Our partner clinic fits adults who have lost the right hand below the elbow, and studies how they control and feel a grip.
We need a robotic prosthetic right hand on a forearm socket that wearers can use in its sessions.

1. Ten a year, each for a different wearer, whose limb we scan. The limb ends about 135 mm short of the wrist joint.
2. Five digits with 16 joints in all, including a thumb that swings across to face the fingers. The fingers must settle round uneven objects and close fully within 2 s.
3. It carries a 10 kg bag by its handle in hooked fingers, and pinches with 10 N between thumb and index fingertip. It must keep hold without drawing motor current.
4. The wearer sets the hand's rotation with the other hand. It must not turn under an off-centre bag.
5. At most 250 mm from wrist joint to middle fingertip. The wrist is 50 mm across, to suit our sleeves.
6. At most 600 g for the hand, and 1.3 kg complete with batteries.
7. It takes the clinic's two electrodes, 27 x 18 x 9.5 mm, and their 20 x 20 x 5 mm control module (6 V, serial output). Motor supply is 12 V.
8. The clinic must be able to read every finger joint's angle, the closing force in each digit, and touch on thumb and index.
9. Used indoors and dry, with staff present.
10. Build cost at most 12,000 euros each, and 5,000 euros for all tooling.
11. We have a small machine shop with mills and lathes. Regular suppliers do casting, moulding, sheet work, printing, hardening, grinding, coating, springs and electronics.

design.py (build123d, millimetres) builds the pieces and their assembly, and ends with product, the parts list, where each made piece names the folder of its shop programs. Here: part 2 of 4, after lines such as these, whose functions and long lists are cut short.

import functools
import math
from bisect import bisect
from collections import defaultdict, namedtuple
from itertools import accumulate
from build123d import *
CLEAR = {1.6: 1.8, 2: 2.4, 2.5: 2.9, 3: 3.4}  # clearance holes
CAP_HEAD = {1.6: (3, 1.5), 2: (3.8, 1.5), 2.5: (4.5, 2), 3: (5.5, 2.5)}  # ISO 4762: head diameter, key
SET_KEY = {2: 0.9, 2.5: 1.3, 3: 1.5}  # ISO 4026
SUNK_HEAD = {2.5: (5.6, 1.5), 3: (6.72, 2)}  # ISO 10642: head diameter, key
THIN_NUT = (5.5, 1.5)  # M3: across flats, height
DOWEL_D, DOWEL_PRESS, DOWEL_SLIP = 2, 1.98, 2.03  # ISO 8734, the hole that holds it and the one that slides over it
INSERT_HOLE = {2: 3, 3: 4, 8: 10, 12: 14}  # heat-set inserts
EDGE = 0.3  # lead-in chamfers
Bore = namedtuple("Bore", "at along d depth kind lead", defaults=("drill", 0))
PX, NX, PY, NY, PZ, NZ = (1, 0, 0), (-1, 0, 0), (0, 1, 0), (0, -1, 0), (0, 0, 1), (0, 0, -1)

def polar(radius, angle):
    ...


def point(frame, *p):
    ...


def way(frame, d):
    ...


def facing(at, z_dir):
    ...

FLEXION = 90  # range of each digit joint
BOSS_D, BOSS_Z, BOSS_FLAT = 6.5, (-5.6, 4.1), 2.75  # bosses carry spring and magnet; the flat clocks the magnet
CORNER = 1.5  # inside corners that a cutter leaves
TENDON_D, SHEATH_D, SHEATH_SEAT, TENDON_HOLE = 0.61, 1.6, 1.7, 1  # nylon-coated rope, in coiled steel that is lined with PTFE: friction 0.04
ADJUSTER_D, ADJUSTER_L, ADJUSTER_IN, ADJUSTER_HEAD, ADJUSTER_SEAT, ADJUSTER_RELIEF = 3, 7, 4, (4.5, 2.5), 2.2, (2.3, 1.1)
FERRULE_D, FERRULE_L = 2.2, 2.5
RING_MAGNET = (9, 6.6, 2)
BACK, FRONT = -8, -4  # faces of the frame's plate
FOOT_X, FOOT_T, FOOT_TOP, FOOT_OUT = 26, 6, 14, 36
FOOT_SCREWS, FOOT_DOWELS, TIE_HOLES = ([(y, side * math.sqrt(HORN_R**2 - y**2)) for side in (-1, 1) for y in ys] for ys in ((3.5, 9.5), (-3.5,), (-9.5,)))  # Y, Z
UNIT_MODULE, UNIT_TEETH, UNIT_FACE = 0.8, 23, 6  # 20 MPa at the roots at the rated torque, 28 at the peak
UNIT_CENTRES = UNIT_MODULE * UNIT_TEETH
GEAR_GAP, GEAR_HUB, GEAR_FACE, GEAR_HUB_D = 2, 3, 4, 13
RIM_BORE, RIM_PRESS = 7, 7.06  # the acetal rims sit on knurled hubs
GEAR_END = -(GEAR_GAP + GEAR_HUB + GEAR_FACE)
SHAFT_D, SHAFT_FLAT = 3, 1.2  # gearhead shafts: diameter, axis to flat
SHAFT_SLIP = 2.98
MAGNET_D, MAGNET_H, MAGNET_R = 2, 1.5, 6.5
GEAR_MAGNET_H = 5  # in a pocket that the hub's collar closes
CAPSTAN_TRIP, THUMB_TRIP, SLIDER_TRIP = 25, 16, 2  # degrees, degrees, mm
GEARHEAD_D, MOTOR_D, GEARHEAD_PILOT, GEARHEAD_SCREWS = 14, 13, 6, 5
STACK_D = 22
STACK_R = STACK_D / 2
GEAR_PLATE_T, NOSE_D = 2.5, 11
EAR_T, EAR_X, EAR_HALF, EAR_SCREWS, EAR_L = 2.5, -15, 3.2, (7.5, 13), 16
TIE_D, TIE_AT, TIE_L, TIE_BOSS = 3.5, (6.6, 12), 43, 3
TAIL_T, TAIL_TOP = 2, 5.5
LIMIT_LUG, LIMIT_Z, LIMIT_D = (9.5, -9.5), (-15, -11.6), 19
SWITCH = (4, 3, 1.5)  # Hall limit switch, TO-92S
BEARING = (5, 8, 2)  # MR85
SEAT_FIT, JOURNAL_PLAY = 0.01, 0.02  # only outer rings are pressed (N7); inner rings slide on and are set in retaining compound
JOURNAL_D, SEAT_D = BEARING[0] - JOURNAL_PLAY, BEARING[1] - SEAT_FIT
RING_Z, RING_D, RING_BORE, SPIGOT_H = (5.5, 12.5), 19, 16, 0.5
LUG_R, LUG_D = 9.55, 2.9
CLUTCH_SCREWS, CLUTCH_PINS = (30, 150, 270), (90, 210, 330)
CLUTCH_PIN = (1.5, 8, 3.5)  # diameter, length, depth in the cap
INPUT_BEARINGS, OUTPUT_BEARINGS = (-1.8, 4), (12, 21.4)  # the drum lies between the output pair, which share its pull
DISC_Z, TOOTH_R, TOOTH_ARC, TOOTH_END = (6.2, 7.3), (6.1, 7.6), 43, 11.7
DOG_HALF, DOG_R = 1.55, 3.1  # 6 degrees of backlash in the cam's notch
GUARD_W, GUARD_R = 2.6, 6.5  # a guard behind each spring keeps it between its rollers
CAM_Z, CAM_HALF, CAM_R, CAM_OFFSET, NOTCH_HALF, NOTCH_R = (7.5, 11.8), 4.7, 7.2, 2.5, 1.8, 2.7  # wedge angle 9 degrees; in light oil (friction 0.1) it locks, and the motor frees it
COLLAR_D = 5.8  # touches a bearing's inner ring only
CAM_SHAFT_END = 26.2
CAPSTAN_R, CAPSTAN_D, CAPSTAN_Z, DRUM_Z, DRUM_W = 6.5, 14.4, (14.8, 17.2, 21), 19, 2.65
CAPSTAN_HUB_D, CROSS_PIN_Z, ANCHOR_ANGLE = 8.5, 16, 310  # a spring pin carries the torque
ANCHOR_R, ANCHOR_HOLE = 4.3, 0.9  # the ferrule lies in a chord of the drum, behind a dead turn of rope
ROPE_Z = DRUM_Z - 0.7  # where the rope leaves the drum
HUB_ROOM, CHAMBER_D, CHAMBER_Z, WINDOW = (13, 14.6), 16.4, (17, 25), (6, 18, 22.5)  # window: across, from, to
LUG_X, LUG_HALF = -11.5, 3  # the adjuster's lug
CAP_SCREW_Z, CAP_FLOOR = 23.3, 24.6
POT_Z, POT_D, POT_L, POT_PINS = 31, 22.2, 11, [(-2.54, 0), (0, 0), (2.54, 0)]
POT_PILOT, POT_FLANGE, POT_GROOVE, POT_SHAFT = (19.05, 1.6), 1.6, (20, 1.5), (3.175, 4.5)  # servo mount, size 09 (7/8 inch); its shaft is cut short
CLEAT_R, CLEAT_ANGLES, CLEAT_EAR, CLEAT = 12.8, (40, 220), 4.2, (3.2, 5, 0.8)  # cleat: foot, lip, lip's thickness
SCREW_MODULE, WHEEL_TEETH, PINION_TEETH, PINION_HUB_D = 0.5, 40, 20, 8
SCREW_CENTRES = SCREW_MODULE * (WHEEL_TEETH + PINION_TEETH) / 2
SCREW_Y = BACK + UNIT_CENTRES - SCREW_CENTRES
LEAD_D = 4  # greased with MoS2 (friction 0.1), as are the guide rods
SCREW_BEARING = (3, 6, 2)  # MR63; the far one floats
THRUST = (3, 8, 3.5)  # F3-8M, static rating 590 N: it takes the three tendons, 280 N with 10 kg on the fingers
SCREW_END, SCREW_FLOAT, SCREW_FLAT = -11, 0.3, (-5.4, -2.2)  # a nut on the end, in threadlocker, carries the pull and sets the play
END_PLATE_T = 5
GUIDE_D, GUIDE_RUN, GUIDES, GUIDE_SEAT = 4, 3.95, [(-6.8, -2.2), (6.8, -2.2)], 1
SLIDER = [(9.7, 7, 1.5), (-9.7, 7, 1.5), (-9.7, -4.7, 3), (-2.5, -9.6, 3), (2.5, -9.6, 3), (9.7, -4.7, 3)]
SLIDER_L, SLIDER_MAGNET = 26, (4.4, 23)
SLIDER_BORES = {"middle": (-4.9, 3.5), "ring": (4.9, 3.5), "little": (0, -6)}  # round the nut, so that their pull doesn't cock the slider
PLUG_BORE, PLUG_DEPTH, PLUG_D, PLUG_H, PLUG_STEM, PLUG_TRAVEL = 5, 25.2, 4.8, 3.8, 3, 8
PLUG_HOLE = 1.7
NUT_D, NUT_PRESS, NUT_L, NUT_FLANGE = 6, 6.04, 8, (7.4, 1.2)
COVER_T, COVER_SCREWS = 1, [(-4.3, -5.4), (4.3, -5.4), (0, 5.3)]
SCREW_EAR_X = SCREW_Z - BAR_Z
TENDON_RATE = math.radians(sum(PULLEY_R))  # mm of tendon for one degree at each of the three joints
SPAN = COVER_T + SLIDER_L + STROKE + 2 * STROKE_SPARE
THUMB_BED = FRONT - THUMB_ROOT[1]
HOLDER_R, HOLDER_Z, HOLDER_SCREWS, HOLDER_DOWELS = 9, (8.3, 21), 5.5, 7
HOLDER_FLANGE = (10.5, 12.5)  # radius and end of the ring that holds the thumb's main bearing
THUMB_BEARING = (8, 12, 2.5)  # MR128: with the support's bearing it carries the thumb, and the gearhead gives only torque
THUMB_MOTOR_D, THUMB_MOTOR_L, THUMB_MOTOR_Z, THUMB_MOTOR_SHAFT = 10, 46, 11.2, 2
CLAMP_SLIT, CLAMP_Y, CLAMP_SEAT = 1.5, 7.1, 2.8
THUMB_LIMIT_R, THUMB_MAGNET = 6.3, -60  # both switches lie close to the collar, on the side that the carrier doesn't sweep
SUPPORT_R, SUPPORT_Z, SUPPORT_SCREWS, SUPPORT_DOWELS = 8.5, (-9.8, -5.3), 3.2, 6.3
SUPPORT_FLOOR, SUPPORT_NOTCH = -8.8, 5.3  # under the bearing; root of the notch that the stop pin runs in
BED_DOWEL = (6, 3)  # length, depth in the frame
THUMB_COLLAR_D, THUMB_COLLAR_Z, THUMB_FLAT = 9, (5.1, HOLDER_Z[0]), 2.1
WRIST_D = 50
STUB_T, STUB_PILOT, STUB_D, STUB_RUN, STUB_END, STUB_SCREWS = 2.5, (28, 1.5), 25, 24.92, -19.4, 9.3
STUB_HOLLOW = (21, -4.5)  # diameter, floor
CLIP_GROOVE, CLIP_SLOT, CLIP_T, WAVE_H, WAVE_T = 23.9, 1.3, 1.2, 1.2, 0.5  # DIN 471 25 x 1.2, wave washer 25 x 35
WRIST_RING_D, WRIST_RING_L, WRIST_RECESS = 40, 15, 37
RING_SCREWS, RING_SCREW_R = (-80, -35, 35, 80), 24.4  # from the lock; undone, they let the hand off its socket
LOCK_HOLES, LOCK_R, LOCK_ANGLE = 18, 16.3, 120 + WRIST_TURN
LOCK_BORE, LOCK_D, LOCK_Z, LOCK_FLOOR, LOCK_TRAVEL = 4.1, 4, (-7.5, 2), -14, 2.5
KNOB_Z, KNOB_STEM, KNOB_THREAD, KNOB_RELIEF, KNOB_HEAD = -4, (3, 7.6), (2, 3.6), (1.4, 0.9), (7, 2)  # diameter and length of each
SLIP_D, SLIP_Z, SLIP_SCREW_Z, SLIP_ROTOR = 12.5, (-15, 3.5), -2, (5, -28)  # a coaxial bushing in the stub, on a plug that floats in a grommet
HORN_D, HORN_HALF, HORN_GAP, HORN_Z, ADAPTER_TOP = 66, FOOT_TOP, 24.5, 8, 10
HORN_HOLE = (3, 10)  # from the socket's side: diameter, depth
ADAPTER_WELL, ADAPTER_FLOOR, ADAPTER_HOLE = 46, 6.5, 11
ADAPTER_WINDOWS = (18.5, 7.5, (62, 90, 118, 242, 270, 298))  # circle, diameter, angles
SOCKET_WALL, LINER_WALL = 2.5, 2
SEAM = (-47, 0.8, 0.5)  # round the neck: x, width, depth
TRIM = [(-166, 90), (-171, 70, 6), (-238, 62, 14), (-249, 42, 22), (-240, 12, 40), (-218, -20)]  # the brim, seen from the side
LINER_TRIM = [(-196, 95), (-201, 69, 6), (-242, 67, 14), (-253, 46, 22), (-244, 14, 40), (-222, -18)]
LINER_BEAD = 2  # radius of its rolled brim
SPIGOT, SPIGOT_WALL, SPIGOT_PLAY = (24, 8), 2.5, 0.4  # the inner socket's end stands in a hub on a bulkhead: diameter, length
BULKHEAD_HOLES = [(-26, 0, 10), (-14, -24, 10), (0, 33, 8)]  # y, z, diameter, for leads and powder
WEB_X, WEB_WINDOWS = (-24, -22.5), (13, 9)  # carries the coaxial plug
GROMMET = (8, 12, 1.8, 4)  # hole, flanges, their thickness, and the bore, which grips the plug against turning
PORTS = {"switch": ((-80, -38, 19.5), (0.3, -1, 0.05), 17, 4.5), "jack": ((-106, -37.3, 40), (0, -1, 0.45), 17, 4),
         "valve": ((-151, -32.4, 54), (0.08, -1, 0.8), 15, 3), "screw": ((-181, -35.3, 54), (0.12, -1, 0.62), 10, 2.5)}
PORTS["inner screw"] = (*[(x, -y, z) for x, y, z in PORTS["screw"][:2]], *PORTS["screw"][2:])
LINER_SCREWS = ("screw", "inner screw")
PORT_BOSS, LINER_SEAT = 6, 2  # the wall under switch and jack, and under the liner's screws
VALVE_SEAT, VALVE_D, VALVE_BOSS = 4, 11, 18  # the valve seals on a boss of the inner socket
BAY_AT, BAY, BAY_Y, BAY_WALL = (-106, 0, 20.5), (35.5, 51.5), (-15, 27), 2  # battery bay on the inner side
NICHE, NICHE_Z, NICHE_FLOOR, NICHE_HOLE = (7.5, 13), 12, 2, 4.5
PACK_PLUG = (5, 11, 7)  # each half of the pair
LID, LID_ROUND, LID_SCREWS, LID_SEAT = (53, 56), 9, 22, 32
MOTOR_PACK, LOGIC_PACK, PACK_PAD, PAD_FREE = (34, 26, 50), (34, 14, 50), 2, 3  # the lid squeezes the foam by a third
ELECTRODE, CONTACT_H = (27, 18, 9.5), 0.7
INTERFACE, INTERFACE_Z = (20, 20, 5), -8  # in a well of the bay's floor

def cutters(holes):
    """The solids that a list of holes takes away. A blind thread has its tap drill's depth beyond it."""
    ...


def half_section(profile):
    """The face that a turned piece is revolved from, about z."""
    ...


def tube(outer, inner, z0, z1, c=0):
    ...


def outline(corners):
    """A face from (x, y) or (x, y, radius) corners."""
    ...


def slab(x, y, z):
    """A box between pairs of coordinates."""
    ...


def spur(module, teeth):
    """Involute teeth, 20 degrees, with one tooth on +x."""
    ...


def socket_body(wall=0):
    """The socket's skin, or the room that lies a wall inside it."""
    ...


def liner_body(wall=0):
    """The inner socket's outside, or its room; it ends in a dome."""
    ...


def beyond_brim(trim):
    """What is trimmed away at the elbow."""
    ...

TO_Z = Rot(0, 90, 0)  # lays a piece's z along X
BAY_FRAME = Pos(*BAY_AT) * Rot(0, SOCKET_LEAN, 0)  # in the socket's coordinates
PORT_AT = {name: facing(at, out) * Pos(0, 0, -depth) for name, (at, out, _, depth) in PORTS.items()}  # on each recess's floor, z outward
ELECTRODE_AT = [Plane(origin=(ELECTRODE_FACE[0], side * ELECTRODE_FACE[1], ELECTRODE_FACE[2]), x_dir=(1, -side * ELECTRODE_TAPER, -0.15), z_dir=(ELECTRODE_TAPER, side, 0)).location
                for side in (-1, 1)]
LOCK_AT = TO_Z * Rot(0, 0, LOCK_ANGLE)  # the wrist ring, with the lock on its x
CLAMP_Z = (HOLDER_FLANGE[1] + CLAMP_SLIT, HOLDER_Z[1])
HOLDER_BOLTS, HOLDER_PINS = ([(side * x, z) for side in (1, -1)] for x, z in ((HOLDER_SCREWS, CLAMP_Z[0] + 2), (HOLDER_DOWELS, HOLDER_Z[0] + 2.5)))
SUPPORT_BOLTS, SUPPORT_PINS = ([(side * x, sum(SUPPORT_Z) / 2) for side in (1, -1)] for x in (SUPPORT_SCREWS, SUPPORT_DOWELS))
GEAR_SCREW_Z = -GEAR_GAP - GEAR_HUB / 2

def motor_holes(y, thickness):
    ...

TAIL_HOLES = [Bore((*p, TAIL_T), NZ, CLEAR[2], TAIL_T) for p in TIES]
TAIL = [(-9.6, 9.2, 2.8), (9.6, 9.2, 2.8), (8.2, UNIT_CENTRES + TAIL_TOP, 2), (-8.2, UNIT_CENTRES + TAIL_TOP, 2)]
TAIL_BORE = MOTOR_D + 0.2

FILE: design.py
def make_tail_plate():
    with BuildPart() as plate:
        with BuildSketch():
            add(outline(TAIL))
            with Locations((0, UNIT_CENTRES)):  # cradles the motor
                Circle(TAIL_BORE / 2, mode=Mode.SUBTRACT)
        extrude(amount=TAIL_T)
        add(cutters(TAIL_HOLES), mode=Mode.SUBTRACT)
    return plate.part


def rod_holes(length):
    return [Bore((0, 0, 0), PZ, 2, 4.5, "tap"), Bore((0, 0, length), NZ, 2, 4.5, "tap")]


def rod(d, length):
    with BuildPart() as bar:
        revolve(half_section(tube(d, 0, 0, length, EDGE)))
        add(cutters(rod_holes(length)), mode=Mode.SUBTRACT)
    return bar.part


def make_tie_rod():
    return rod(TIE_D, TIE_L)


RIM_TOP = GEAR_END + GEAR_FACE
HUB = [(GEAR_END, SHAFT_D, EDGE), (GEAR_END, RIM_PRESS, EDGE), (RIM_TOP, RIM_PRESS), (RIM_TOP, GEAR_HUB_D), (-GEAR_GAP, GEAR_HUB_D, EDGE), (-GEAR_GAP, SHAFT_D, EDGE)]
PINION_TIP = SCREW_MODULE * (PINION_TEETH + 2)
PINION = [(GEAR_END, SHAFT_D, EDGE), (GEAR_END, PINION_TIP), (RIM_TOP, PINION_TIP), (RIM_TOP, PINION_HUB_D), (-GEAR_GAP, PINION_HUB_D, EDGE), (-GEAR_GAP, SHAFT_D, EDGE)]
MAGNET_POCKET = Bore((MAGNET_R, 0, RIM_TOP), NZ, MAGNET_D + 0.05, GEAR_MAGNET_H + 0.05)


def grub_hole(hub):
    return Bore((0, -hub / 2, GEAR_SCREW_Z), PY, 2, hub / 2, "tap through")


def rim_blank(outer, face):
    return [(RIM_TOP - face, RIM_BORE), (RIM_TOP - face, outer), (RIM_TOP, outer), (RIM_TOP, RIM_BORE, EDGE)]


def make_gear_hub():
    with BuildPart() as hub:
        revolve(half_section(HUB))
        add(cutters([grub_hole(GEAR_HUB_D)]), mode=Mode.SUBTRACT)
    return hub.part


def gear_rim(module, teeth, face, holes=()):
    with BuildPart() as rim:
        extrude(Plane.XY.offset(RIM_TOP) * spur(module, teeth), face, dir=NZ)
        add(cutters([Bore((0, 0, RIM_TOP), NZ, RIM_BORE, face, lead=EDGE), *holes]), mode=Mode.SUBTRACT)
    return rim.part


def make_spur_gear():
    return gear_rim(UNIT_MODULE, UNIT_TEETH, UNIT_FACE, [MAGNET_POCKET])


def make_drive_wheel():
    return gear_rim(SCREW_MODULE, WHEEL_TEETH, GEAR_FACE)


def make_screw_pinion():
    with BuildPart() as gear:
        revolve(half_section([PINION[0], (GEAR_END, PINION_HUB_D), *PINION[4:]]))
        with BuildSketch(Plane.XY.offset(GEAR_END)):
            add(spur(SCREW_MODULE, PINION_TEETH))
            Circle(PINION_HUB_D / 2 - 1, mode=Mode.SUBTRACT)
        extrude(amount=GEAR_FACE)
        add(cutters([grub_hole(PINION_HUB_D)]), mode=Mode.SUBTRACT)
    return gear.part


CAPSTAN_TURN = math.degrees(TENDON_RATE / CAPSTAN_R)  # degrees for one degree at each finger joint
SWITCH_ANGLES = (90 - CAPSTAN_TRIP, 90 + FLEXION * CAPSTAN_TURN + CAPSTAN_TRIP)  # the magnet stands at 90 with the digit open
LIMIT_INSERT = Bore((*LIMIT_LUG, 0), NZ, INSERT_HOLE[2], 6.5)


def make_limit_holder():
    """It covers the clutch's gear and holds the two Hall switches that its magnet trips."""
    with BuildPart() as holder:
        with BuildSketch(Plane.XY.offset(LIMIT_Z[0])):
            Circle(LIMIT_D / 2)
            SlotCenterPoint((LIMIT_LUG[0] / 2, LIMIT_LUG[1] / 2), LIMIT_LUG, 2 * TIE_BOSS)
            Circle(3, mode=Mode.SUBTRACT)  # the leads leave here
        extrude(amount=LIMIT_Z[1] - LIMIT_Z[0])
        with Locations((*LIMIT_LUG, LIMIT_Z[0] / 2)):
            Cylinder(TIE_BOSS, -LIMIT_Z[0])
        for angle in SWITCH_ANGLES:
            add(slab((0, MAGNET_R + SWITCH[1] / 2 + 0.2), (-SWITCH[0] / 2 - 0.2, SWITCH[0] / 2 + 0.2), (LIMIT_Z[1] - SWITCH[2], LIMIT_Z[1])).rotate(Axis.Z, angle), mode=Mode.SUBTRACT)
        add(cutters([LIMIT_INSERT]), mode=Mode.SUBTRACT)
    return holder.part


def bearing_bore(pair):
    """Two seats with a land between them, from the high end down."""
    land, w = BEARING[1] - 1, BEARING[2]
    return [(pair[1] + w, SEAT_D, 0.2), (pair[1], SEAT_D), (pair[1], land), (pair[0] + w, land), (pair[0] + w, SEAT_D), (pair[0], SEAT_D, 0.2)]


SPIGOT_D = RING_BORE - 0.04
INPUT_CAP = [(INPUT_BEARINGS[0], NOSE_D - 0.04, EDGE), (GEAR_PLATE_T, NOSE_D - 0.04), (GEAR_PLATE_T, STACK_D, EDGE), (RING_Z[0], STACK_D, EDGE), (RING_Z[0], SPIGOT_D),
             (RING_Z[0] + SPIGOT_H, SPIGOT_D, 0.15), *bearing_bore(INPUT_BEARINGS)]
INPUT_CAP_HOLES = [Bore((*polar(LUG_R, a), RING_Z[0]), NZ, CLEAR[1.6], RING_Z[0] - GEAR_PLATE_T) for a in CLUTCH_SCREWS]


def make_input_cap():
    with BuildPart() as cap:
        revolve(half_section(INPUT_CAP))
        add(cutters(INPUT_CAP_HOLES), mode=Mode.SUBTRACT)
    return cap.part


LAND_D, EARED_D = BEARING[1] - 1, 30  # the shoulder behind a bearing; the blank of a cap that has a lug or ears
OUTPUT_CAP = [(RING_Z[1] - SPIGOT_H, SPIGOT_D, 0.15), (RING_Z[1], SPIGOT_D), (RING_Z[1], EARED_D), (CHAMBER_Z[1], EARED_D), (CHAMBER_Z[1], CHAMBER_D, EDGE), (CHAMBER_Z[0], CHAMBER_D),
              (CHAMBER_Z[0], HUB_ROOM[0]), HUB_ROOM[::-1], (HUB_ROOM[1], LAND_D), (OUTPUT_BEARINGS[0] + BEARING[2], LAND_D), (OUTPUT_BEARINGS[0] + BEARING[2], SEAT_D), (OUTPUT_BEARINGS[0], SEAT_D, 0.2)]
SHEATH_MOUTH = (LUG_X, -CAPSTAN_R, ROPE_Z)
OUTPUT_CAP_HOLES = [*[Bore((*polar(LUG_R, a), RING_Z[1]), PZ, 1.6, 4.2, "tap") for a in CLUTCH_SCREWS],
                    *[Bore((*polar(LUG_R, a), RING_Z[1]), PZ, CLUTCH_PIN[0], CLUTCH_PIN[2]) for a in CLUTCH_PINS],
                    Bore((0, -STACK_R, CAP_SCREW_Z), PY, 2, 3.5, "tap through"), Bore(SHEATH_MOUTH, PX, ADJUSTER_D, 10, "tap through"),
                    *[Bore((side * STACK_R, 0, CROSS_PIN_Z), (-side, 0, 0), 2, 5) for side in (1, -1)]]  # for the cross pin and its drift


def with_ears(ears):
    """The stack's round with what stands out from it, blended in."""
    with BuildSketch() as plan:
        Circle(STACK_R)
        add(ears)
        fillet([v for v in plan.vertices() if abs(math.hypot(v.X, v.Y) - STACK_R) < 0.01 and abs(v.Y) > 0.01 and v.X > LUG_X + 1.2], CORNER + 0.1)
    return plan.sketch


def make_output_cap():
    """It carries the cam shaft's first bearing, houses the capstan and holds the sheath's adjuster."""
    lug = outline([(0, -CAPSTAN_R - LUG_HALF), (LUG_X, -CAPSTAN_R - LUG_HALF, 1), (LUG_X, LUG_HALF - CAPSTAN_R), (-STACK_R + 0.1, 0), (0, 0)])
    with BuildPart() as cap:
        revolve(half_section(OUTPUT_CAP))
        extrude(with_ears(lug), CHAMBER_Z[1], mode=Mode.INTERSECT)
        add(slab((WINDOW[0], STACK_R + 1), (-STACK_R, STACK_R), WINDOW[1:]), mode=Mode.SUBTRACT)  # window to the rope
        add(cutters(OUTPUT_CAP_HOLES), mode=Mode.SUBTRACT)
    return cap.part


CAP_SPIGOT_D, POT_SEAT_D = CHAMBER_D - 0.03, POT_PILOT[0] + 0.03
CAPSTAN_CAP = [(OUTPUT_BEARINGS[1], CAP_SPIGOT_D, EDGE), (CHAMBER_Z[1], CAP_SPIGOT_D), (CHAMBER_Z[1], EARED_D), (POT_Z, EARED_D), (POT_Z, POT_SEAT_D, 0.2), (POT_Z - POT_PILOT[1] - 0.2, POT_SEAT_D),
               (POT_Z - POT_PILOT[1] - 0.2, HUB_ROOM[0] + 5), (CHAMBER_Z[1] + 1.2, HUB_ROOM[0] + 5), (CHAMBER_Z[1] + 1.2, HUB_ROOM[0]), (CAP_FLOOR, HUB_ROOM[0]), (CAP_FLOOR, LAND_D),
               (OUTPUT_BEARINGS[1] + BEARING[2], LAND_D), (OUTPUT_BEARINGS[1] + BEARING[2], SEAT_D), (OUTPUT_BEARINGS[1], SEAT_D, 0.2)]
CLEAT_HOLES = [Bore((*polar(CLEAT_R, a), POT_Z), NZ, 1.6, POT_Z - CHAMBER_Z[1], "tap through") for a in CLEAT_ANGLES]


def make_capstan_cap():
    """It closes the capstan's chamber with the second bearing, and is the potentiometer's seat."""
    ears = SlotCenterToCenter(2 * CLEAT_R, CLEAT_EAR, CLEAT_ANGLES[0])
    with BuildPart() as cap:
        revolve(half_section(CAPSTAN_CAP))
        extrude(with_ears(ears), POT_Z, mode=Mode.INTERSECT)
        add(cutters(CLEAT_HOLES), mode=Mode.SUBTRACT)
    return cap.part


ADJUSTER_OUT = ADJUSTER_L - ADJUSTER_IN + ADJUSTER_HEAD[1]  # from the face that it is screwed into
ADJUSTER_NECK = ADJUSTER_L - ADJUSTER_IN
ADJUSTER_THREAD = (-ADJUSTER_IN, ADJUSTER_NECK - ADJUSTER_RELIEF[1])
ADJUSTER = [(-ADJUSTER_IN, TENDON_HOLE, 0.2), (-ADJUSTER_IN, ADJUSTER_D, EDGE), (ADJUSTER_THREAD[1], ADJUSTER_D), (ADJUSTER_THREAD[1], ADJUSTER_RELIEF[0]), (ADJUSTER_NECK, ADJUSTER_RELIEF[0]),
            (ADJUSTER_NECK, ADJUSTER_HEAD[0]), (ADJUSTER_OUT, ADJUSTER_HEAD[0], EDGE), (ADJUSTER_OUT, SHEATH_SEAT), (ADJUSTER_OUT - ADJUSTER_SEAT, SHEATH_SEAT), (ADJUSTER_OUT - ADJUSTER_SEAT, TENDON_HOLE)]


def make_sheath_adjuster():
    with BuildPart() as barrel:
        revolve(half_section(ADJUSTER))
    return barrel.part


RING_HOLES = [Bore((*polar(LUG_R, a), RING_Z[1]), NZ, d, RING_Z[1] - RING_Z[0]) for d, angles in ((CLEAR[1.6], CLUTCH_SCREWS), (CLUTCH_PIN[0], CLUTCH_PINS)) for a in angles]


def ring_plan():
    with BuildSketch() as plan:
        Circle(RING_D / 2)
        with PolarLocations(LUG_R, 6, CLUTCH_SCREWS[0]):
            Circle(LUG_D / 2)
        fillet([v for v in plan.vertices() if abs(math.hypot(v.X, v.Y) - RING_D / 2) < 0.01 and abs(math.degrees(math.atan2(v.Y, v.X)) % 60 - 30) < 15], 1.6)
    return plan.sketch


def make_clutch_ring():
    with BuildPart() as ring:
        revolve(half_section([(RING_Z[0], RING_BORE, 0.2), (RING_Z[0], STACK_D + 1), (RING_Z[1], STACK_D + 1), (RING_Z[1], RING_BORE, 0.2)]))
        extrude(ring_plan(), RING_Z[1], mode=Mode.INTERSECT)
        add(cutters(RING_HOLES), mode=Mode.SUBTRACT)
    return ring.part


TOOTHED_SHAFT = [(GEAR_END, 0), (GEAR_END, SHAFT_SLIP, EDGE), (-GEAR_GAP, SHAFT_SLIP), (-GEAR_GAP, JOURNAL_D, 0.2), (INPUT_BEARINGS[1] + BEARING[2], JOURNAL_D),
                 (INPUT_BEARINGS[1] + BEARING[2], COLLAR_D), (DISC_Z[0], COLLAR_D), (DISC_Z[0], 2 * TOOTH_R[1]), (TOOTH_END, 2 * TOOTH_R[1]), (TOOTH_END, 0)]
GEAR_FLAT = (GEAR_END, -GEAR_GAP - 0.4)


def teeth_plan():
    """Two teeth, which free the rollers, each with a dog that drives the cam; between them, the springs' guards."""
    with BuildSketch() as guards:
        Rectangle(GUARD_W, RING_BORE)
        Circle(GUARD_R, mode=Mode.SUBTRACT)
    with BuildSketch() as plan:
        Circle(TOOTH_R[1] + 0.5)
        Circle(TOOTH_R[0], mode=Mode.SUBTRACT)
        for side in (1, -1):
            add(outline([(side * DOG_R, -DOG_HALF, 1.2), (side * (TOOTH_R[0] + 0.5), -DOG_HALF), (side * (TOOTH_R[0] + 0.5), DOG_HALF), (side * DOG_R, DOG_HALF, 1.2)]))
            x, y = polar(14, TOOTH_ARC)
            add(outline([(0, 0), (x, side * y), (-x, side * y)]), mode=Mode.SUBTRACT)
        fillet([v for v in plan.vertices() if abs(abs(v.Y) - DOG_HALF) < 0.01 and abs(math.hypot(v.X, v.Y) - TOOTH_R[0]) < 0.01], 0.8)
        add(guards.sketch)
    return plan.sketch


def make_toothed_shaft():
    with BuildPart() as shaft:
        revolve(half_section(TOOTHED_SHAFT))
        with BuildSketch(Plane.XY.offset(DISC_Z[1])):
            Circle(STACK_D / 2)
            add(teeth_plan(), mode=Mode.SUBTRACT)
        extrude(amount=TOOTH_END, mode=Mode.SUBTRACT)
        add(slab((SHAFT_FLAT, 3), (-3, 3), GEAR_FLAT), mode=Mode.SUBTRACT)
    return shaft.part


CAM_BLANK_D = 11.4
CAM_SHAFT = [(CAM_Z[0], 0), (CAM_Z[0], CAM_BLANK_D), (CAM_Z[1], CAM_BLANK_D), (CAM_Z[1], COLLAR_D), (OUTPUT_BEARINGS[0], COLLAR_D), (OUTPUT_BEARINGS[0], JOURNAL_D),
             (OUTPUT_BEARINGS[1] + BEARING[2], JOURNAL_D, EDGE), (OUTPUT_BEARINGS[1] + BEARING[2], POT_SHAFT[0]), (CAM_SHAFT_END, POT_SHAFT[0], EDGE), (CAM_SHAFT_END, 0)]
CROSS_HOLE = Bore((CAPSTAN_HUB_D / 2, 0, CROSS_PIN_Z), NX, CLUTCH_PIN[0], CAPSTAN_HUB_D + 0.5)


def cam_plan():
    with BuildSketch() as plan:
        Rectangle(2 * CAM_HALF, 4 * CAM_HALF)
        for side in (1, -1):
            with Locations((0, side * CAM_OFFSET)):
                Circle(CAM_R, mode=Mode.INTERSECT)
            add(outline([(side * NOTCH_R, -NOTCH_HALF, 1.3), (side * 6, -NOTCH_HALF), (side * 6, NOTCH_HALF), (side * NOTCH_R, NOTCH_HALF, 1.3)]), mode=Mode.SUBTRACT)
    return plan.sketch


def make_cam_shaft():
    with BuildPart() as shaft:
        revolve(half_section([(CAM_Z[1], 0)] + CAM_SHAFT[3:]))
        extrude(Plane.XY.offset(CAM_Z[0]) * cam_plan(), CAM_Z[1] - CAM_Z[0], dir=PZ)
        add(cutters([CROSS_HOLE]), mode=Mode.SUBTRACT)
    return shaft.part


DRUM_D = 2 * CAPSTAN_R - 0.6
CAPSTAN = [(CAPSTAN_Z[0], CAPSTAN_HUB_D, 0.2), (CAPSTAN_Z[1], CAPSTAN_HUB_D), (CAPSTAN_Z[1], CAPSTAN_D), (DRUM_Z - DRUM_W / 2, CAPSTAN_D), (DRUM_Z - DRUM_W / 2, DRUM_D), (DRUM_Z + DRUM_W / 2, DRUM_D),
           (DRUM_Z + DRUM_W / 2, CAPSTAN_D), (CAPSTAN_Z[2], CAPSTAN_D), (CAPSTAN_Z[2], BEARING[0]), (CAPSTAN_Z[0], BEARING[0], EDGE)]
CHORD_ANGLE = ANCHOR_ANGLE + math.degrees(math.acos(2 * ANCHOR_R / DRUM_D))
ANCHOR = facing((*polar(ANCHOR_R, CHORD_ANGLE), DRUM_Z), (*polar(1, CHORD_ANGLE + 90), 0))  # on the ferrule's shoulder
CAPSTAN_HOLES = [CROSS_HOLE, Bore(point(ANCHOR, 0, 0, 5.5), way(ANCHOR, NZ), FERRULE_D + 0.1, 5.5, "point"), Bore(point(ANCHOR, 0, 0, 0), way(ANCHOR, NZ), ANCHOR_HOLE, 5)]


def make_capstan():
    with BuildPart() as capstan:
        revolve(half_section(CAPSTAN))
        add(cutters(CAPSTAN_HOLES), mode=Mode.SUBTRACT)
    return capstan.part


def make_coil_spring(spring):
    with BuildPart() as coil:
        revolve(half_section(tube(spring["outer"], spring["outer"] - 2 * spring["wire"], 0, spring["fitted_length"])))
    return coil.part


# ================================================================ screw drive
EAR_Y = BACK - SCREW_Y
LOWER = SLIDER[2:5]
EAR_CORNERS = [(SLIDER[0][0] - 1, EAR_Y - EAR_T, 3), (SCREW_EAR_X + 3, EAR_Y - EAR_T), (SCREW_EAR_X + 3, EAR_Y), (SLIDER[0][0], EAR_Y, CORNER + 0.05)]
MOTOR_END_PLATE = [*LOWER, *EAR_CORNERS, (SLIDER[0][0], 7, 4), (7, SCREW_CENTRES + 7, 6), (-7, SCREW_CENTRES + 7, 6), (-SLIDER[0][0], 7, 4)]
SHEATH_END_PLATE = [*LOWER, *EAR_CORNERS, *[(x, y, 4) for x, y, _ in SLIDER[:2]]]
END_EAR_HOLE = Bore((SCREW_EAR_X, EAR_Y - EAR_T, END_PLATE_T / 2), PY, CLEAR[2.5], EAR_T)
FAR_BEARING = NUT_FLANGE[1] + SCREW_FLOAT  # in the sheath plate, behind the recess for the nut's flange


def end_plate_holes(z, inward, sunk=0):
    """Seats for the screw's bearing and the guide rods, from the face at z that looks at the slider."""
    return [Bore((0, 0, z), inward, SCREW_BEARING[1] - SEAT_FIT, sunk + SCREW_BEARING[2], "seat", 0.2), Bore((0, 0, z), inward, SCREW_BEARING[1] - 1, END_PLATE_T),
            *[hole for p in GUIDES for hole in (Bore((*p, z), inward, GUIDE_D, GUIDE_SEAT, "flat"), Bore((*p, z), inward, CLEAR[2], END_PLATE_T))]]


MOTOR_PLATE_HOLES = [*end_plate_holes(END_PLATE_T, NZ), *motor_holes(SCREW_CENTRES, END_PLATE_T), Bore((0, 0, 0), PZ, THRUST[1] + 0.3, THRUST[2] - GEAR_GAP, "flat", EDGE),
                     *[Bore((*p, END_PLATE_T), NZ, 3.4, 1.6, "flat") for p in COVER_SCREWS]]  # the cover's screws nest here
SHEATH_PLATE_HOLES = [*end_plate_holes(0, PZ, FAR_BEARING), Bore((0, 0, 0), PZ, NUT_FLANGE[0] + 0.4, NUT_FLANGE[1], "flat"),
                      *[Bore((*p, END_PLATE_T), NZ, ADJUSTER_D, END_PLATE_T, "tap through") for p in SLIDER_BORES.values()]]


def end_plate(corners, holes):
    with BuildPart() as plate:
        extrude(outline(corners), END_PLATE_T)
        add(cutters(holes + [END_EAR_HOLE]), mode=Mode.SUBTRACT)
    return plate.part


def make_motor_plate():
    return end_plate(MOTOR_END_PLATE, MOTOR_PLATE_HOLES)


def make_sheath_plate():
    return end_plate(SHEATH_END_PLATE, SHEATH_PLATE_HOLES)


GUIDE_L = SPAN + 2 * GUIDE_SEAT


def make_guide_rod():
    return rod(GUIDE_RUN, GUIDE_L)


FAR_Z = END_PLATE_T + SPAN
THREAD_Z, END_THREAD_Z = (END_PLATE_T, FAR_Z + NUT_FLANGE[1]), (SCREW_END, GEAR_END + 0.8)
SCREW_JOURNAL, SCREW_TIP = SCREW_BEARING[0] - JOURNAL_PLAY, FAR_Z + FAR_BEARING + SCREW_BEARING[2]
LEAD_SCREW = [(SCREW_END, 0), (SCREW_END, SCREW_JOURNAL, EDGE), (THREAD_Z[0], SCREW_JOURNAL), (THREAD_Z[0], LEAD_D), (THREAD_Z[1], LEAD_D), (THREAD_Z[1], SCREW_JOURNAL),
              (SCREW_TIP, SCREW_JOURNAL, EDGE), (SCREW_TIP, 0)]


def make_lead_screw():
    with BuildPart() as screw:
        revolve(half_section(LEAD_SCREW))
        add(slab((SHAFT_FLAT, 3), (-3, 3), SCREW_FLAT), mode=Mode.SUBTRACT)
    return screw.part


NUT = [(-NUT_L, LEAD_D), (-NUT_L, NUT_PRESS, EDGE), (0, NUT_PRESS), (0, NUT_FLANGE[0]), (NUT_FLANGE[1], NUT_FLANGE[0], EDGE), (NUT_FLANGE[1], LEAD_D)]


def make_slider_nut():
    with BuildPart() as nut:
        revolve(half_section(NUT))
    return nut.part


SLIDER_REAR_HOLES = [*[Bore((*p, 0), PZ, PLUG_BORE, PLUG_DEPTH, "flat", 0.2) for p in SLIDER_BORES.values()], *[Bore((*p, 0), PZ, 1.6, 3.6, "tap") for p in COVER_SCREWS]]
SLIDER_FRONT_HOLES = [Bore((0, 0, SLIDER_L), NZ, 4.5, SLIDER_L), Bore((0, 0, SLIDER_L), NZ, NUT_D, NUT_L + 1, "ream", EDGE),
                      *[Bore((*p, SLIDER_L), NZ, GUIDE_D, SLIDER_L, "ream", EDGE) for p in GUIDES], *[Bore((*p, SLIDER_L), NZ, 1.2, SLIDER_L - PLUG_DEPTH) for p in SLIDER_BORES.values()]]
SLIDER_MAGNET_HOLE = Bore((SLIDER[0][0], *SLIDER_MAGNET), NX, MAGNET_D + 0.05, MAGNET_H, "flat")


def make_slider():
    with BuildPart() as slider:
        extrude(outline(SLIDER), SLIDER_L)
        add(cutters(SLIDER_REAR_HOLES + SLIDER_FRONT_HOLES + [SLIDER_MAGNET_HOLE]), mode=Mode.SUBTRACT)
    return slider.part


COVER = [(7.4, 7.2, 2), (-7.4, 7.2, 2), (-7.4, 1.5, 1), (-4.2, -0.6, 2), (-4.2, -3.4, 1), (-6.4, -5, 1), (-6.4, -6.8, 1), (-2.5, -9, 2)]
COVER += [(-x, y, r) for x, y, r in COVER[:1:-1]]  # waisted between the guide rods


def make_slider_cover():
    """It keeps the plugs in their bores while the tendons are slack; a tendon with its ferrule goes in and out through it."""
    with BuildPart() as cover:
        with BuildSketch():
            add(outline(COVER))
            Circle(2.6, mode=Mode.SUBTRACT)
            with Locations(list(SLIDER_BORES.values())):
                Circle(FERRULE_D / 2 + 0.1, mode=Mode.SUBTRACT)
            with Locations(COVER_SCREWS):
                Circle(CLEAR[1.6] / 2, mode=Mode.SUBTRACT)
        extrude(amount=COVER_T)
    return cover.part


PLUG_END = PLUG_DEPTH - PLUG_TRAVEL
PLUG = [(0, PLUG_D, EDGE), (PLUG_H, PLUG_D), (PLUG_H, PLUG_STEM), (PLUG_END, PLUG_STEM, EDGE), (PLUG_END, PLUG_HOLE), (FERRULE_L + 0.5, PLUG_HOLE), (FERRULE_L + 0.5, FERRULE_D), (0, FERRULE_D)]


def make_spring_plug():
    with BuildPart() as plug:
        revolve(half_section(PLUG))
    return plug.part


# ================================================================ thumb drive
def saddle(radius):
    with BuildSketch() as shape:
        Circle(radius)
        Rectangle(2 * radius, -THUMB_BED, align=(Align.CENTER, Align.MAX))
    return shape.sketch


HOLDER_BORE = Bore((0, 0, HOLDER_Z[1]), NZ, THUMB_MOTOR_D, HOLDER_Z[1] - HOLDER_Z[0], "ream", EDGE)
HOLDER_SEAT = Bore((0, 0, HOLDER_Z[0]), PZ, THUMB_BEARING[1] - SEAT_FIT, THUMB_BEARING[2], "seat", 0.2)
CLAMP_AT = (CLAMP_SEAT, CLAMP_Y, sum(CLAMP_Z) / 2)
CLAMP_HOLES = [Bore((HOLDER_R, *CLAMP_AT[1:]), NX, 4.2, HOLDER_R - CLAMP_SEAT, "flat"), Bore((CLAMP_SEAT, *CLAMP_AT[1:]), NX, CLEAR[2] - 0.2, CLAMP_SEAT),
               Bore((0, *CLAMP_AT[1:]), NX, 2, 7.5, "tap through")]


def bed_holes(d, depth, bolts, pins):
    return [*[Bore((x, THUMB_BED, z), PY, d, depth, "tap") for x, z in bolts], *[Bore((x, THUMB_BED, z), PY, DOWEL_SLIP, BED_DOWEL[0] - BED_DOWEL[1] + 1, "ream") for x, z in pins]]


HOLDER_FOOT_HOLES, SUPPORT_FOOT_HOLES = bed_holes(2.5, 4.7, HOLDER_BOLTS, HOLDER_PINS), bed_holes(2, 4.6, SUPPORT_BOLTS, SUPPORT_PINS)
SUPPORT_HOLES = [Bore((0, 0, SUPPORT_Z[1]), NZ, SEAT_D, SUPPORT_Z[1] - SUPPORT_FLOOR, "seat", 0.2), Bore((0, 0, SUPPORT_Z[1]), NZ, LAND_D, SUPPORT_Z[1] - SUPPORT_Z[0])]


def unslit_holder():
    with BuildPart() as holder:
        extrude(Plane.XY.offset(HOLDER_Z[0]) * saddle(HOLDER_R), HOLDER_Z[1] - HOLDER_Z[0])
        extrude(Plane.XY.offset(HOLDER_Z[0]) * saddle(HOLDER_FLANGE[0]), HOLDER_FLANGE[1] - HOLDER_Z[0])
        add(slab((-20, 20), (THUMB_BED - 5, THUMB_BED), HOLDER_Z), mode=Mode.SUBTRACT)
        add(cutters([HOLDER_BORE, HOLDER_SEAT, *CLAMP_HOLES, *HOLDER_FOOT_HOLES]), mode=Mode.SUBTRACT)
    return holder.part


def make_thumb_motor_holder():
    """A cross slit frees the clamp from the bearing's ring."""
    with BuildPart() as holder:
        add(unslit_holder())
        add(slab((-HOLDER_R, HOLDER_R), (0, HOLDER_R), (HOLDER_FLANGE[1], CLAMP_Z[0])), mode=Mode.SUBTRACT)
        add(slab((-CLAMP_SLIT / 2, CLAMP_SLIT / 2), (0, HOLDER_R), CLAMP_Z), mode=Mode.SUBTRACT)
    return holder.part


def make_thumb_support():
    """The ends of its notch stop the carrier's pin at 0 and 90 degrees."""
    with BuildPart() as support:
        with BuildSketch(Plane.XY.offset(SUPPORT_Z[0])) as plan:
            add(saddle(SUPPORT_R))
            with Locations((DOWEL_D / 2, -DOWEL_D / 2)):
                Rectangle(2 * SUPPORT_R, 2 * SUPPORT_R, align=(Align.MAX, Align.MIN), mode=Mode.SUBTRACT)
            Circle(SUPPORT_NOTCH)
            fillet([v for v in plan.vertices() if abs(math.hypot(v.X, v.Y) - SUPPORT_NOTCH) < 0.01], 1.3)
        extrude(amount=SUPPORT_Z[1] - SUPPORT_Z[0])
        add(cutters(SUPPORT_HOLES + SUPPORT_FOOT_HOLES), mode=Mode.SUBTRACT)
    return support.part

THUMB_JOURNAL, THUMB_SHAFT_Z = THUMB_BEARING[0] - JOURNAL_PLAY, (SUPPORT_FLOOR - 0.3, HOLDER_Z[0] + THUMB_BEARING[2])
THUMB_SHAFT = [(THUMB_SHAFT_Z[0], 0), (THUMB_SHAFT_Z[0], JOURNAL_D, EDGE), (THUMB_COLLAR_Z[0], JOURNAL_D), (THUMB_COLLAR_Z[0], THUMB_COLLAR_D, 0.2), (THUMB_COLLAR_Z[1], THUMB_COLLAR_D),
               (THUMB_COLLAR_Z[1], THUMB_JOURNAL), (THUMB_SHAFT_Z[1], THUMB_JOURNAL, EDGE), (THUMB_SHAFT_Z[1], 0)]
COLLAR_MIDDLE = sum(THUMB_COLLAR_Z) / 2
THUMB_SHAFT_BORE = Bore((0, 0, THUMB_SHAFT_Z[1]), NZ, THUMB_MOTOR_SHAFT, 5.6, "ream", EDGE)
THUMB_MAGNET_AT = facing((*polar(THUMB_COLLAR_D / 2, 90 + THUMB_MAGNET), COLLAR_MIDDLE), (*polar(-1, 90 + THUMB_MAGNET), 0))
THUMB_SHAFT_HOLES = [Bore((-THUMB_COLLAR_D / 2, 0, COLLAR_MIDDLE), PX, 2, THUMB_COLLAR_D / 2, "tap through"),
                     Bore(point(THUMB_MAGNET_AT, 0, 0, 0), way(THUMB_MAGNET_AT, PZ), MAGNET_D + 0.05, MAGNET_H + 0.1, "flat")]
THUMB_FLAT_Z = (-2.6, 2.6)


def make_thumb_shaft():
    with BuildPart() as shaft:
        revolve(half_section(THUMB_SHAFT))
        add(slab((-3, 3), (THUMB_FLAT, 3), THUMB_FLAT_Z), mode=Mode.SUBTRACT)
        add(cutters([THUMB_SHAFT_BORE, *THUMB_SHAFT_HOLES]), mode=Mode.SUBTRACT)
    return shaft.part


# ================================================================ wrist
CLIP_Z = -WRIST_RING_L - WAVE_H - CLIP_T
STUB_TOP = STUB_T + STUB_PILOT[1]
STUB = [(STUB_END, STUB_RUN, 0.5), (CLIP_Z, STUB_RUN), (CLIP_Z, CLIP_GROOVE), (CLIP_Z + CLIP_SLOT, CLIP_GROOVE), (CLIP_Z + CLIP_SLOT, STUB_RUN), (0, STUB_RUN), (0, WRIST_D, EDGE),
        (STUB_T, WRIST_D, EDGE), (STUB_T, STUB_PILOT[0] - 0.05), (STUB_TOP, STUB_PILOT[0] - 0.05, EDGE), (STUB_TOP, SLIP_D + 0.05, EDGE), (STUB_HOLLOW[1], SLIP_D + 0.05),
        STUB_HOLLOW[::-1], (STUB_END, STUB_HOLLOW[0], EDGE)]
STUB_BOLTS = [polar(STUB_SCREWS, a) for a in (45, 135, 225, 315)]
STUB_HOLES = [*[Bore((*p, STUB_TOP), NZ, 3, 6.5, "tap") for p in STUB_BOLTS], *[Bore((*polar(LOCK_R, 360 * k / LOCK_HOLES), STUB_T), NZ, LOCK_BORE, STUB_T) for k in range(LOCK_HOLES)],
              Bore((STUB_RUN / 2, 0, SLIP_SCREW_Z), NX, 2, STUB_RUN / 2 - SLIP_D / 2 + 0.5, "tap through")]
WRIST_RING = tube(WRIST_RING_D, STUB_D, -WRIST_RING_L, 0, 0.5)
LOCK_HOLE = Bore((LOCK_R, 0, 0), NZ, LOCK_BORE, -LOCK_FLOOR, "flat")
RING_SCREW_AT = [facing((*polar(RING_SCREW_R, a), -WRIST_RING_L / 2), (*polar(1, a), 0)) for a in RING_SCREWS]
WRIST_RING_HOLES = [Bore(point(at, 0, 0, WRIST_RING_D / 2 - RING_SCREW_R), way(at, NZ), 3, (WRIST_RING_D - STUB_D) / 2 + 0.3, "tap through") for at in RING_SCREW_AT]
BOLT_HOLE = Bore((LOCK_D / 2, 0, KNOB_Z), NX, KNOB_THREAD[0], LOCK_D, "tap through")
LOCK_BOLT = [(LOCK_Z[0], 0), (LOCK_Z[0], LOCK_D, EDGE), (LOCK_Z[1], LOCK_D, 0.5), (LOCK_Z[1], 0)]
KNOB_TOP = KNOB_STEM[1] + KNOB_HEAD[1]
KNOB = [(-KNOB_THREAD[1], 0), (-KNOB_THREAD[1], KNOB_THREAD[0], 0.25), (-KNOB_RELIEF[1], KNOB_THREAD[0]), (-KNOB_RELIEF[1], KNOB_RELIEF[0]), (0, KNOB_RELIEF[0]), (0, KNOB_STEM[0]),
        KNOB_STEM[::-1], (KNOB_STEM[1], KNOB_HEAD[0]), (KNOB_TOP, KNOB_HEAD[0], 0.5), (KNOB_TOP, 0)]


def knob_slot(play=0):
    """Its ends in the wrist ring are the bolt's stops."""
    with BuildPart() as slot:
        with BuildSketch(Plane.YZ.offset(LOCK_R)):
            with Locations((0, KNOB_Z - LOCK_TRAVEL / 2)):
                SlotOverall(KNOB_STEM[0] + LOCK_TRAVEL + play, KNOB_STEM[0] + 0.2 + play, rotation=90)
        extrude(amount=WRIST_D / 2)
    return slot.part


def make_wrist_stub():
    with BuildPart() as stub:
        revolve(half_section(STUB))
        add(cutters(STUB_HOLES), mode=Mode.SUBTRACT)
    return stub.part


def make_wrist_ring():
    with BuildPart() as ring:
        revolve(half_section(WRIST_RING))
        add([knob_slot(), *cutters([LOCK_HOLE, *WRIST_RING_HOLES])], mode=Mode.SUBTRACT)
    return ring.part


def make_lock_bolt():
    with BuildPart() as bolt:
        revolve(half_section(LOCK_BOLT))
        add(cutters([BOLT_HOLE]), mode=Mode.SUBTRACT)
    return bolt.part


def make_lock_knob():
    with BuildPart() as knob:
        revolve(half_section(KNOB))
    return knob.part


ADAPTER = [(STUB_T, WRIST_D, EDGE), (HORN_Z, WRIST_D), (HORN_Z, HORN_D, 0.5), (FOOT_X, HORN_D, 0.5), (FOOT_X, ADAPTER_WELL), (ADAPTER_FLOOR, ADAPTER_WELL), (ADAPTER_FLOOR, ADAPTER_HOLE, 0.5),
           (STUB_TOP, ADAPTER_HOLE), (STUB_TOP, STUB_PILOT[0]), (STUB_T, STUB_PILOT[0], EDGE)]
HORN_GRIP = FOOT_X - HORN_Z - HORN_HOLE[1]
ADAPTER_HOLES = [*[Bore((*p, ADAPTER_FLOOR), NZ, CLEAR[3], 3) for p in STUB_BOLTS],
                 *[Bore((*polar(ADAPTER_WINDOWS[0], a), ADAPTER_FLOOR), NZ, ADAPTER_WINDOWS[1], ADAPTER_FLOOR - STUB_T) for a in ADAPTER_WINDOWS[2]],
                 *[Bore((-z, y, FOOT_X), NZ, d, HORN_GRIP + 0.5, kind) for d, kind, places in ((2.5, "tap through", FOOT_SCREWS), (DOWEL_SLIP, "ream", FOOT_DOWELS), (HORN_HOLE[0], "drill", TIE_HOLES))
                   for y, z in places]]
HORN_HOLES = [Bore((-z, y, HORN_Z), PZ, *HORN_HOLE) for y, z in FOOT_SCREWS + FOOT_DOWELS + TIE_HOLES]


def adapter_plan():
    with BuildSketch() as plan:
        Rectangle(HORN_D + 2, 2 * HORN_HALF)
        Circle(WRIST_D / 2)
        fillet([v for v in plan.vertices() if abs(v.X) < WRIST_D / 2 - 1 and abs(abs(v.Y) - HORN_HALF) < 0.01], 5.5)
    return plan.sketch


def make_wrist_adapter():
    with BuildPart() as adapter:
        revolve(half_section(ADAPTER))
        extrude(adapter_plan(), FOOT_X, mode=Mode.INTERSECT)
        add(slab((-HORN_GAP, HORN_GAP), (-40, 40), (ADAPTER_TOP, FOOT_X + 1)), mode=Mode.SUBTRACT)  # the gears turn between the horns
        add(cutters(ADAPTER_HOLES + HORN_HOLES), mode=Mode.SUBTRACT)
    return adapter.part


# ================================================================ socket
LID_BOLTS = [BAY_FRAME * Pos(side * LID_SCREWS, 0, 0) for side in (1, -1)]
PORT_INSERTS = {d: Bore(point(PORT_AT[name], 0, 0, 0), way(PORT_AT[name], NZ), INSERT_HOLE[d], PORT_BOSS + 2.5) for name, d in (("switch", 12), ("jack", 8))}
LID_INSERTS = [Bore(point(at, 0, BAY_Y[1], 0), way(at, NY), INSERT_HOLE[3], 8) for at in LID_BOLTS]
LINER_INSERTS = [Bore(point(PORT_AT[name], 0, 0, -LINER_SEAT), way(PORT_AT[name], NZ), INSERT_HOLE[3], 3.6) for name in LINER_SCREWS]  # blind, to keep the suction
VALVE_INSERT = Bore(point(PORT_AT["valve"], 0, 0, -VALVE_SEAT), way(PORT_AT["valve"], NZ), INSERT_HOLE[8], 6)


def in_bay(length, width, radius, y0, y1):
    with BuildPart() as prism:
        with BuildSketch(Plane.XZ.offset(-y1)):
            RectangleRounded(length, width, radius)
        extrude(amount=y1 - y0)
    return prism.part.moved(BAY_FRAME)


def peg(at, d, z0, z1):
    return Solid.make_cylinder(d / 2, z1 - z0, Plane.XY.offset(z0)).moved(at)


BAY_AXIS = BAY_FRAME * TO_Z  # z along the bulb, toward the wrist
BULKHEAD = -BAY[0] / 2 - BAY_WALL
NICHES = [BAY_FRAME * Pos(BAY[0] / 2 + NICHE[0] - PACK_PLUG[0] / 2 - 0.1, NICHE_FLOOR, side * NICHE_Z) * Rot(-90, 0, 0) for side in (1, -1)]  # under each socket, z toward the lid
WELL = BAY_FRAME * Pos(0, BAY_Y[0] - INTERFACE[2], INTERFACE_Z) * Rot(-90, 0, 0)  # under the EMG interface


def niches(wall=0):
    return [slab((0, BAY[0] / 2 + NICHE[0] + wall), (NICHE_FLOOR - wall, BAY_Y[1]), (z - NICHE[1] / 2 - wall, z + NICHE[1] / 2 + wall)).moved(BAY_FRAME) for z in (NICHE_Z, -NICHE_Z)]


def well(wall=0):
    half = INTERFACE[0] / 2 + 0.2 + wall
    return slab((-half - 3, half + 3), (-half, half), (-wall, INTERFACE[2] + 1)).moved(WELL)  # with room for its plugs at both ends


def make_outer_socket():
    with BuildPart(mode=Mode.PRIVATE) as inside:  # what stands in the hollow
        add(in_bay(BAY[0] + 2 * BAY_WALL, BAY[1] + 2 * BAY_WALL, 3, BAY_Y[0] - BAY_WALL, BAY_Y[1]))
        add(in_bay(LID[0] + 4, LID[1] + 4, LID_ROUND + 2, BAY_Y[1] - 2.5, 50))
        add([*niches(BAY_WALL), well(BAY_WALL)])
        add([Solid.make_cylinder(4, 11, Plane(point(at, 0, BAY_Y[1], 0), z_dir=way(at, NY))) for at in LID_BOLTS])
        add([peg(BAY_AXIS, 120, BULKHEAD, BULKHEAD + BAY_WALL), peg(BAY_AXIS, SPIGOT[0] + SPIGOT_PLAY + 2 * SPIGOT_WALL, BULKHEAD - SPIGOT[1] + 1.5, BULKHEAD)])
        add(slab(WEB_X, (-30, 30), (-30, 30)))
        add(slab((-WRIST_RING_L - 2, 1), (-30, 30), (-30, 30)))
        add([peg(PORT_AT[name], port[2] + 4, -PORT_BOSS if name in ("switch", "jack") else -LINER_SEAT, 8) for name, port in PORTS.items()])
    with BuildPart() as socket:
        add(socket_body())
        add(socket_body(SOCKET_WALL) - inside.part, mode=Mode.SUBTRACT)
        add(beyond_brim(TRIM), mode=Mode.SUBTRACT)
        add(slab((SEAM[0] - SEAM[1] / 2, SEAM[0] + SEAM[1] / 2), (-40, 40), (-40, 40)) - socket_body(SEAM[2]), mode=Mode.SUBTRACT)
        add([peg(TO_Z, WRIST_RING_D + 0.2, -WRIST_RING_L, 1), peg(TO_Z, WRIST_RECESS, -WRIST_RING_L - 3, 0), peg(TO_Z, GROMMET[0], WEB_X[0] - 1, 0), knob_slot(0.6).moved(LOCK_AT)], mode=Mode.SUBTRACT)
        countersink = make_round([(-6, 0), (-6, CLEAR[3]), ((CLEAR[3] - SUNK_HEAD[3][0]) / 2, CLEAR[3]), (0, SUNK_HEAD[3][0]), (3, SUNK_HEAD[3][0]), (3, 0)])
        add([countersink.moved(LOCK_AT * at) for at in RING_SCREW_AT], mode=Mode.SUBTRACT)
        add([peg(TO_Z * Pos(*polar(WEB_WINDOWS[0], a)), WEB_WINDOWS[1], WEB_X[0] - 1, WEB_X[1] + 1) for a in (60, 180, 300)], mode=Mode.SUBTRACT)
        add([in_bay(*BAY, 1, BAY_Y[0], BAY_Y[1] + 1), in_bay(LID[0] + 0.6, LID[1] + 0.6, LID_ROUND + 0.3, BAY_Y[1], 60), *niches(), well()], mode=Mode.SUBTRACT)
        add([peg(at, NICHE_HOLE, -BAY_WALL - 1, 1) for at in NICHES], mode=Mode.SUBTRACT)
        add([peg(WELL * Pos(side * (INTERFACE[0] / 2 + 0.7), y, 0), NICHE_HOLE, -BAY_WALL - 1, 1) for side, y in ((1, 0), (-1, 4), (-1, -4))], mode=Mode.SUBTRACT)
        add(peg(BAY_AXIS, SPIGOT[0] + SPIGOT_PLAY, BULKHEAD - SPIGOT[1], BULKHEAD), mode=Mode.SUBTRACT)
        add([peg(BAY_FRAME * Pos(0, y, z) * TO_Z, d, BULKHEAD - 1, BULKHEAD + BAY_WALL + 1) for y, z, d in BULKHEAD_HOLES], mode=Mode.SUBTRACT)
        add([peg(PORT_AT[name], port[2], 0, 12) for name, port in PORTS.items()], mode=Mode.SUBTRACT)
        add([peg(PORT_AT["valve"], VALVE_D + 0.6, -3, 1), *[peg(PORT_AT[name], CLEAR[3], -3, 1) for name in LINER_SCREWS], *cutters([*PORT_INSERTS.values(), *LID_INSERTS])], mode=Mode.SUBTRACT)
    return socket.part


def rolled_brim():
    """A bead along the middle of the inner socket's trimmed edge, in two halves."""
    wall = liner_body(LINER_WALL / 2).faces().sort_by(SortBy.AREA)[-1]
    brim = max(Wire.combine([edge for edge in (wall - beyond_brim(LINER_TRIM)).edges() if edge.bounding_box().max.X < LINER_TRIM[0][0] + 5]), key=lambda wire: wire.length)
    path = Edge.make_spline([brim @ (k / 48) for k in range(48)], periodic=True)
    section = lambda u: Wire.make_circle(LINER_BEAD, Plane(path @ u, x_dir=wall.normal_at(path @ u).cross(path % u), z_dir=path % u))
    return [Solid.make_loft([section((start + k / 60) % 1) for k in range(31)]) for start in (0.1, 0.6)]


def make_inner_socket():
    """The limb's room is closed but for the valve: each electrode is sealed all round in a frame that grows out of the wall."""
    with BuildPart() as liner:
        add(liner_body())
        add([make_block(ELECTRODE[0] + 4, ELECTRODE[1] + 4, 11, 5).moved(at * Pos(0, 0, -5)) for at in ELECTRODE_AT])
        add(peg(PORT_AT["valve"], 14, -VALVE_BOSS, -VALVE_SEAT))
        add(make_round(tube(SPIGOT[0], SPIGOT[0] - 2 * SPIGOT_WALL, BULKHEAD - SPIGOT[1] - 4, BULKHEAD - 0.5, 0.6)).moved(BAY_AXIS))
        add(liner_body(LINER_WALL), mode=Mode.SUBTRACT)
        add([peg(PORT_AT[name], 9, -LINER_SEAT - 4.6, -LINER_SEAT) for name in LINER_SCREWS])
        add([peg(PORT_AT[name], 20, -LINER_SEAT, 5) for name in LINER_SCREWS], mode=Mode.SUBTRACT)
        add(beyond_brim(LINER_TRIM), mode=Mode.SUBTRACT)
        for half in rolled_brim():
            add(half)
        add([make_block(ELECTRODE[0] + 0.3, ELECTRODE[1] + 0.3, 18, 3.15).moved(at * Pos(0, 0, -5)) for at in ELECTRODE_AT], mode=Mode.SUBTRACT)
        add(cutters([VALVE_INSERT, VALVE_INSERT._replace(d=3, depth=VALVE_BOSS), *LINER_INSERTS]), mode=Mode.SUBTRACT)
    return liner.part


def make_battery_pad():
    with BuildPart() as pad:
        with BuildSketch():
            RectangleRounded(MOTOR_PACK[0], MOTOR_PACK[2], 3)
        extrude(amount=PAD_FREE)
    return pad.part


def make_battery_lid():
    with BuildPart() as lid:
        add(socket_body())
        add(in_bay(*LID, LID_ROUND, BAY_Y[1], 60), mode=Mode.INTERSECT)
        hollow = in_bay(LID[0] - 4, LID[1] - 10, LID_ROUND - 2, BAY_Y[1] - 1, 60) - [Solid.make_cylinder(5, 40, Plane(point(at, 0, BAY_Y[1] - 2, 0), z_dir=way(at, PY))) for at in LID_BOLTS]
        add(hollow & socket_body(SOCKET_WALL), mode=Mode.SUBTRACT)  # its rim presses on the packs' ends
        add(cutters([Bore(point(at, 0, y, 0), way(at, PY), d, 20) for at in LID_BOLTS for y, d in ((BAY_Y[1], CLEAR[3]), (LID_SEAT, 6.2))]), mode=Mode.SUBTRACT)
    return lid.part


# ================================================================ bought parts
def make_cap_screw(d, length):
    head, key = CAP_HEAD[d]
    with BuildPart() as screw:
        revolve(half_section([(-length, 0), (-length, d, 0.12 * d), (0, d), (0, head), (d, head, 0.08 * d), (d, 0)]))
        with BuildSketch(Plane.XY.offset(d)):
            RegularPolygon(key / 2, 6, major_radius=False)
        extrude(amount=-0.55 * d, mode=Mode.SUBTRACT)
    return screw.part


def make_sunk_screw(d, length):
    head, key = SUNK_HEAD[d]
    with BuildPart() as screw:
        revolve(half_section([(-length, 0), (-length, d, 0.1 * d), ((d - head) / 2, d), (0, head), (0, 0)]))
        with BuildSketch():
            RegularPolygon(key / 2, 6, major_radius=False)
        extrude(amount=-1.1, mode=Mode.SUBTRACT)
    return screw.part


def make_thin_nut():
    with BuildPart() as nut:
        with BuildSketch():
            RegularPolygon(THIN_NUT[0] / 2, 6, major_radius=False)
            Circle(3 / 2, mode=Mode.SUBTRACT)
        extrude(amount=THIN_NUT[1])
    return nut.part


def make_joint_magnet():
    with BuildPart() as magnet:
        revolve(half_section(tube(*RING_MAGNET[:2], 0, RING_MAGNET[2])))
        add(slab((-2, 2), (BOSS_FLAT + 0.05, RING_MAGNET[1] / 2 + 0.2), (0, RING_MAGNET[2])))
    return magnet.part


def make_set_screw(d, length):
    with BuildPart() as screw:
        revolve(half_section([(-length, 0), (-length, d, 0.12 * d), (0, d), (0, 0)]))
        with BuildSketch():
            RegularPolygon(SET_KEY[d] / 2, 6, major_radius=False)
        extrude(amount=-0.39 * length, mode=Mode.SUBTRACT)
    return screw.part


def make_insert(d, length):
    return make_round(tube(INSERT_HOLE[d], d, -length, 0))


def make_round(profile):
    with BuildPart() as part:
        revolve(half_section(profile))
    return part.part


def make_block(length, width, height, radius=0):
    with BuildPart() as block:
        Box(length, width, height, align=(Align.CENTER, Align.CENTER, Align.MIN))
        if radius:
            fillet(block.edges().filter_by(Axis.Z), radius)
    return block.part


def make_bearing_ring(size, outer):
    bore, d, width = size
    split = bore + 0.32 * (d - bore)
    return make_round(tube(d, split + 0.1, 0, width, 0.1) if outer else tube(split, bore, 0, width, 0.1))


def gearhead_threads():
    return [Bore((side * GEARHEAD_SCREWS, 0, 0), PZ, 1.6, 4, "tap through") for side in (1, -1)]


def make_gearmotor(head, motor):
    """The case of a 14 mm planetary head on a 13 mm motor, with its face on z = 0."""
    end = head + motor
    with BuildPart() as case:
        revolve(half_section([(-1, SHAFT_D + 0.05), (-1, GEARHEAD_PILOT - 0.02), (0, GEARHEAD_PILOT - 0.02), (0, GEARHEAD_D, 0.2), (head, GEARHEAD_D, 0.4), (head, MOTOR_D),
                              (end, MOTOR_D, 0.5), (end, 0), (6, 0), (6, SHAFT_D + 0.05)]))
        add(cutters(gearhead_threads()), mode=Mode.SUBTRACT)
    return case.part
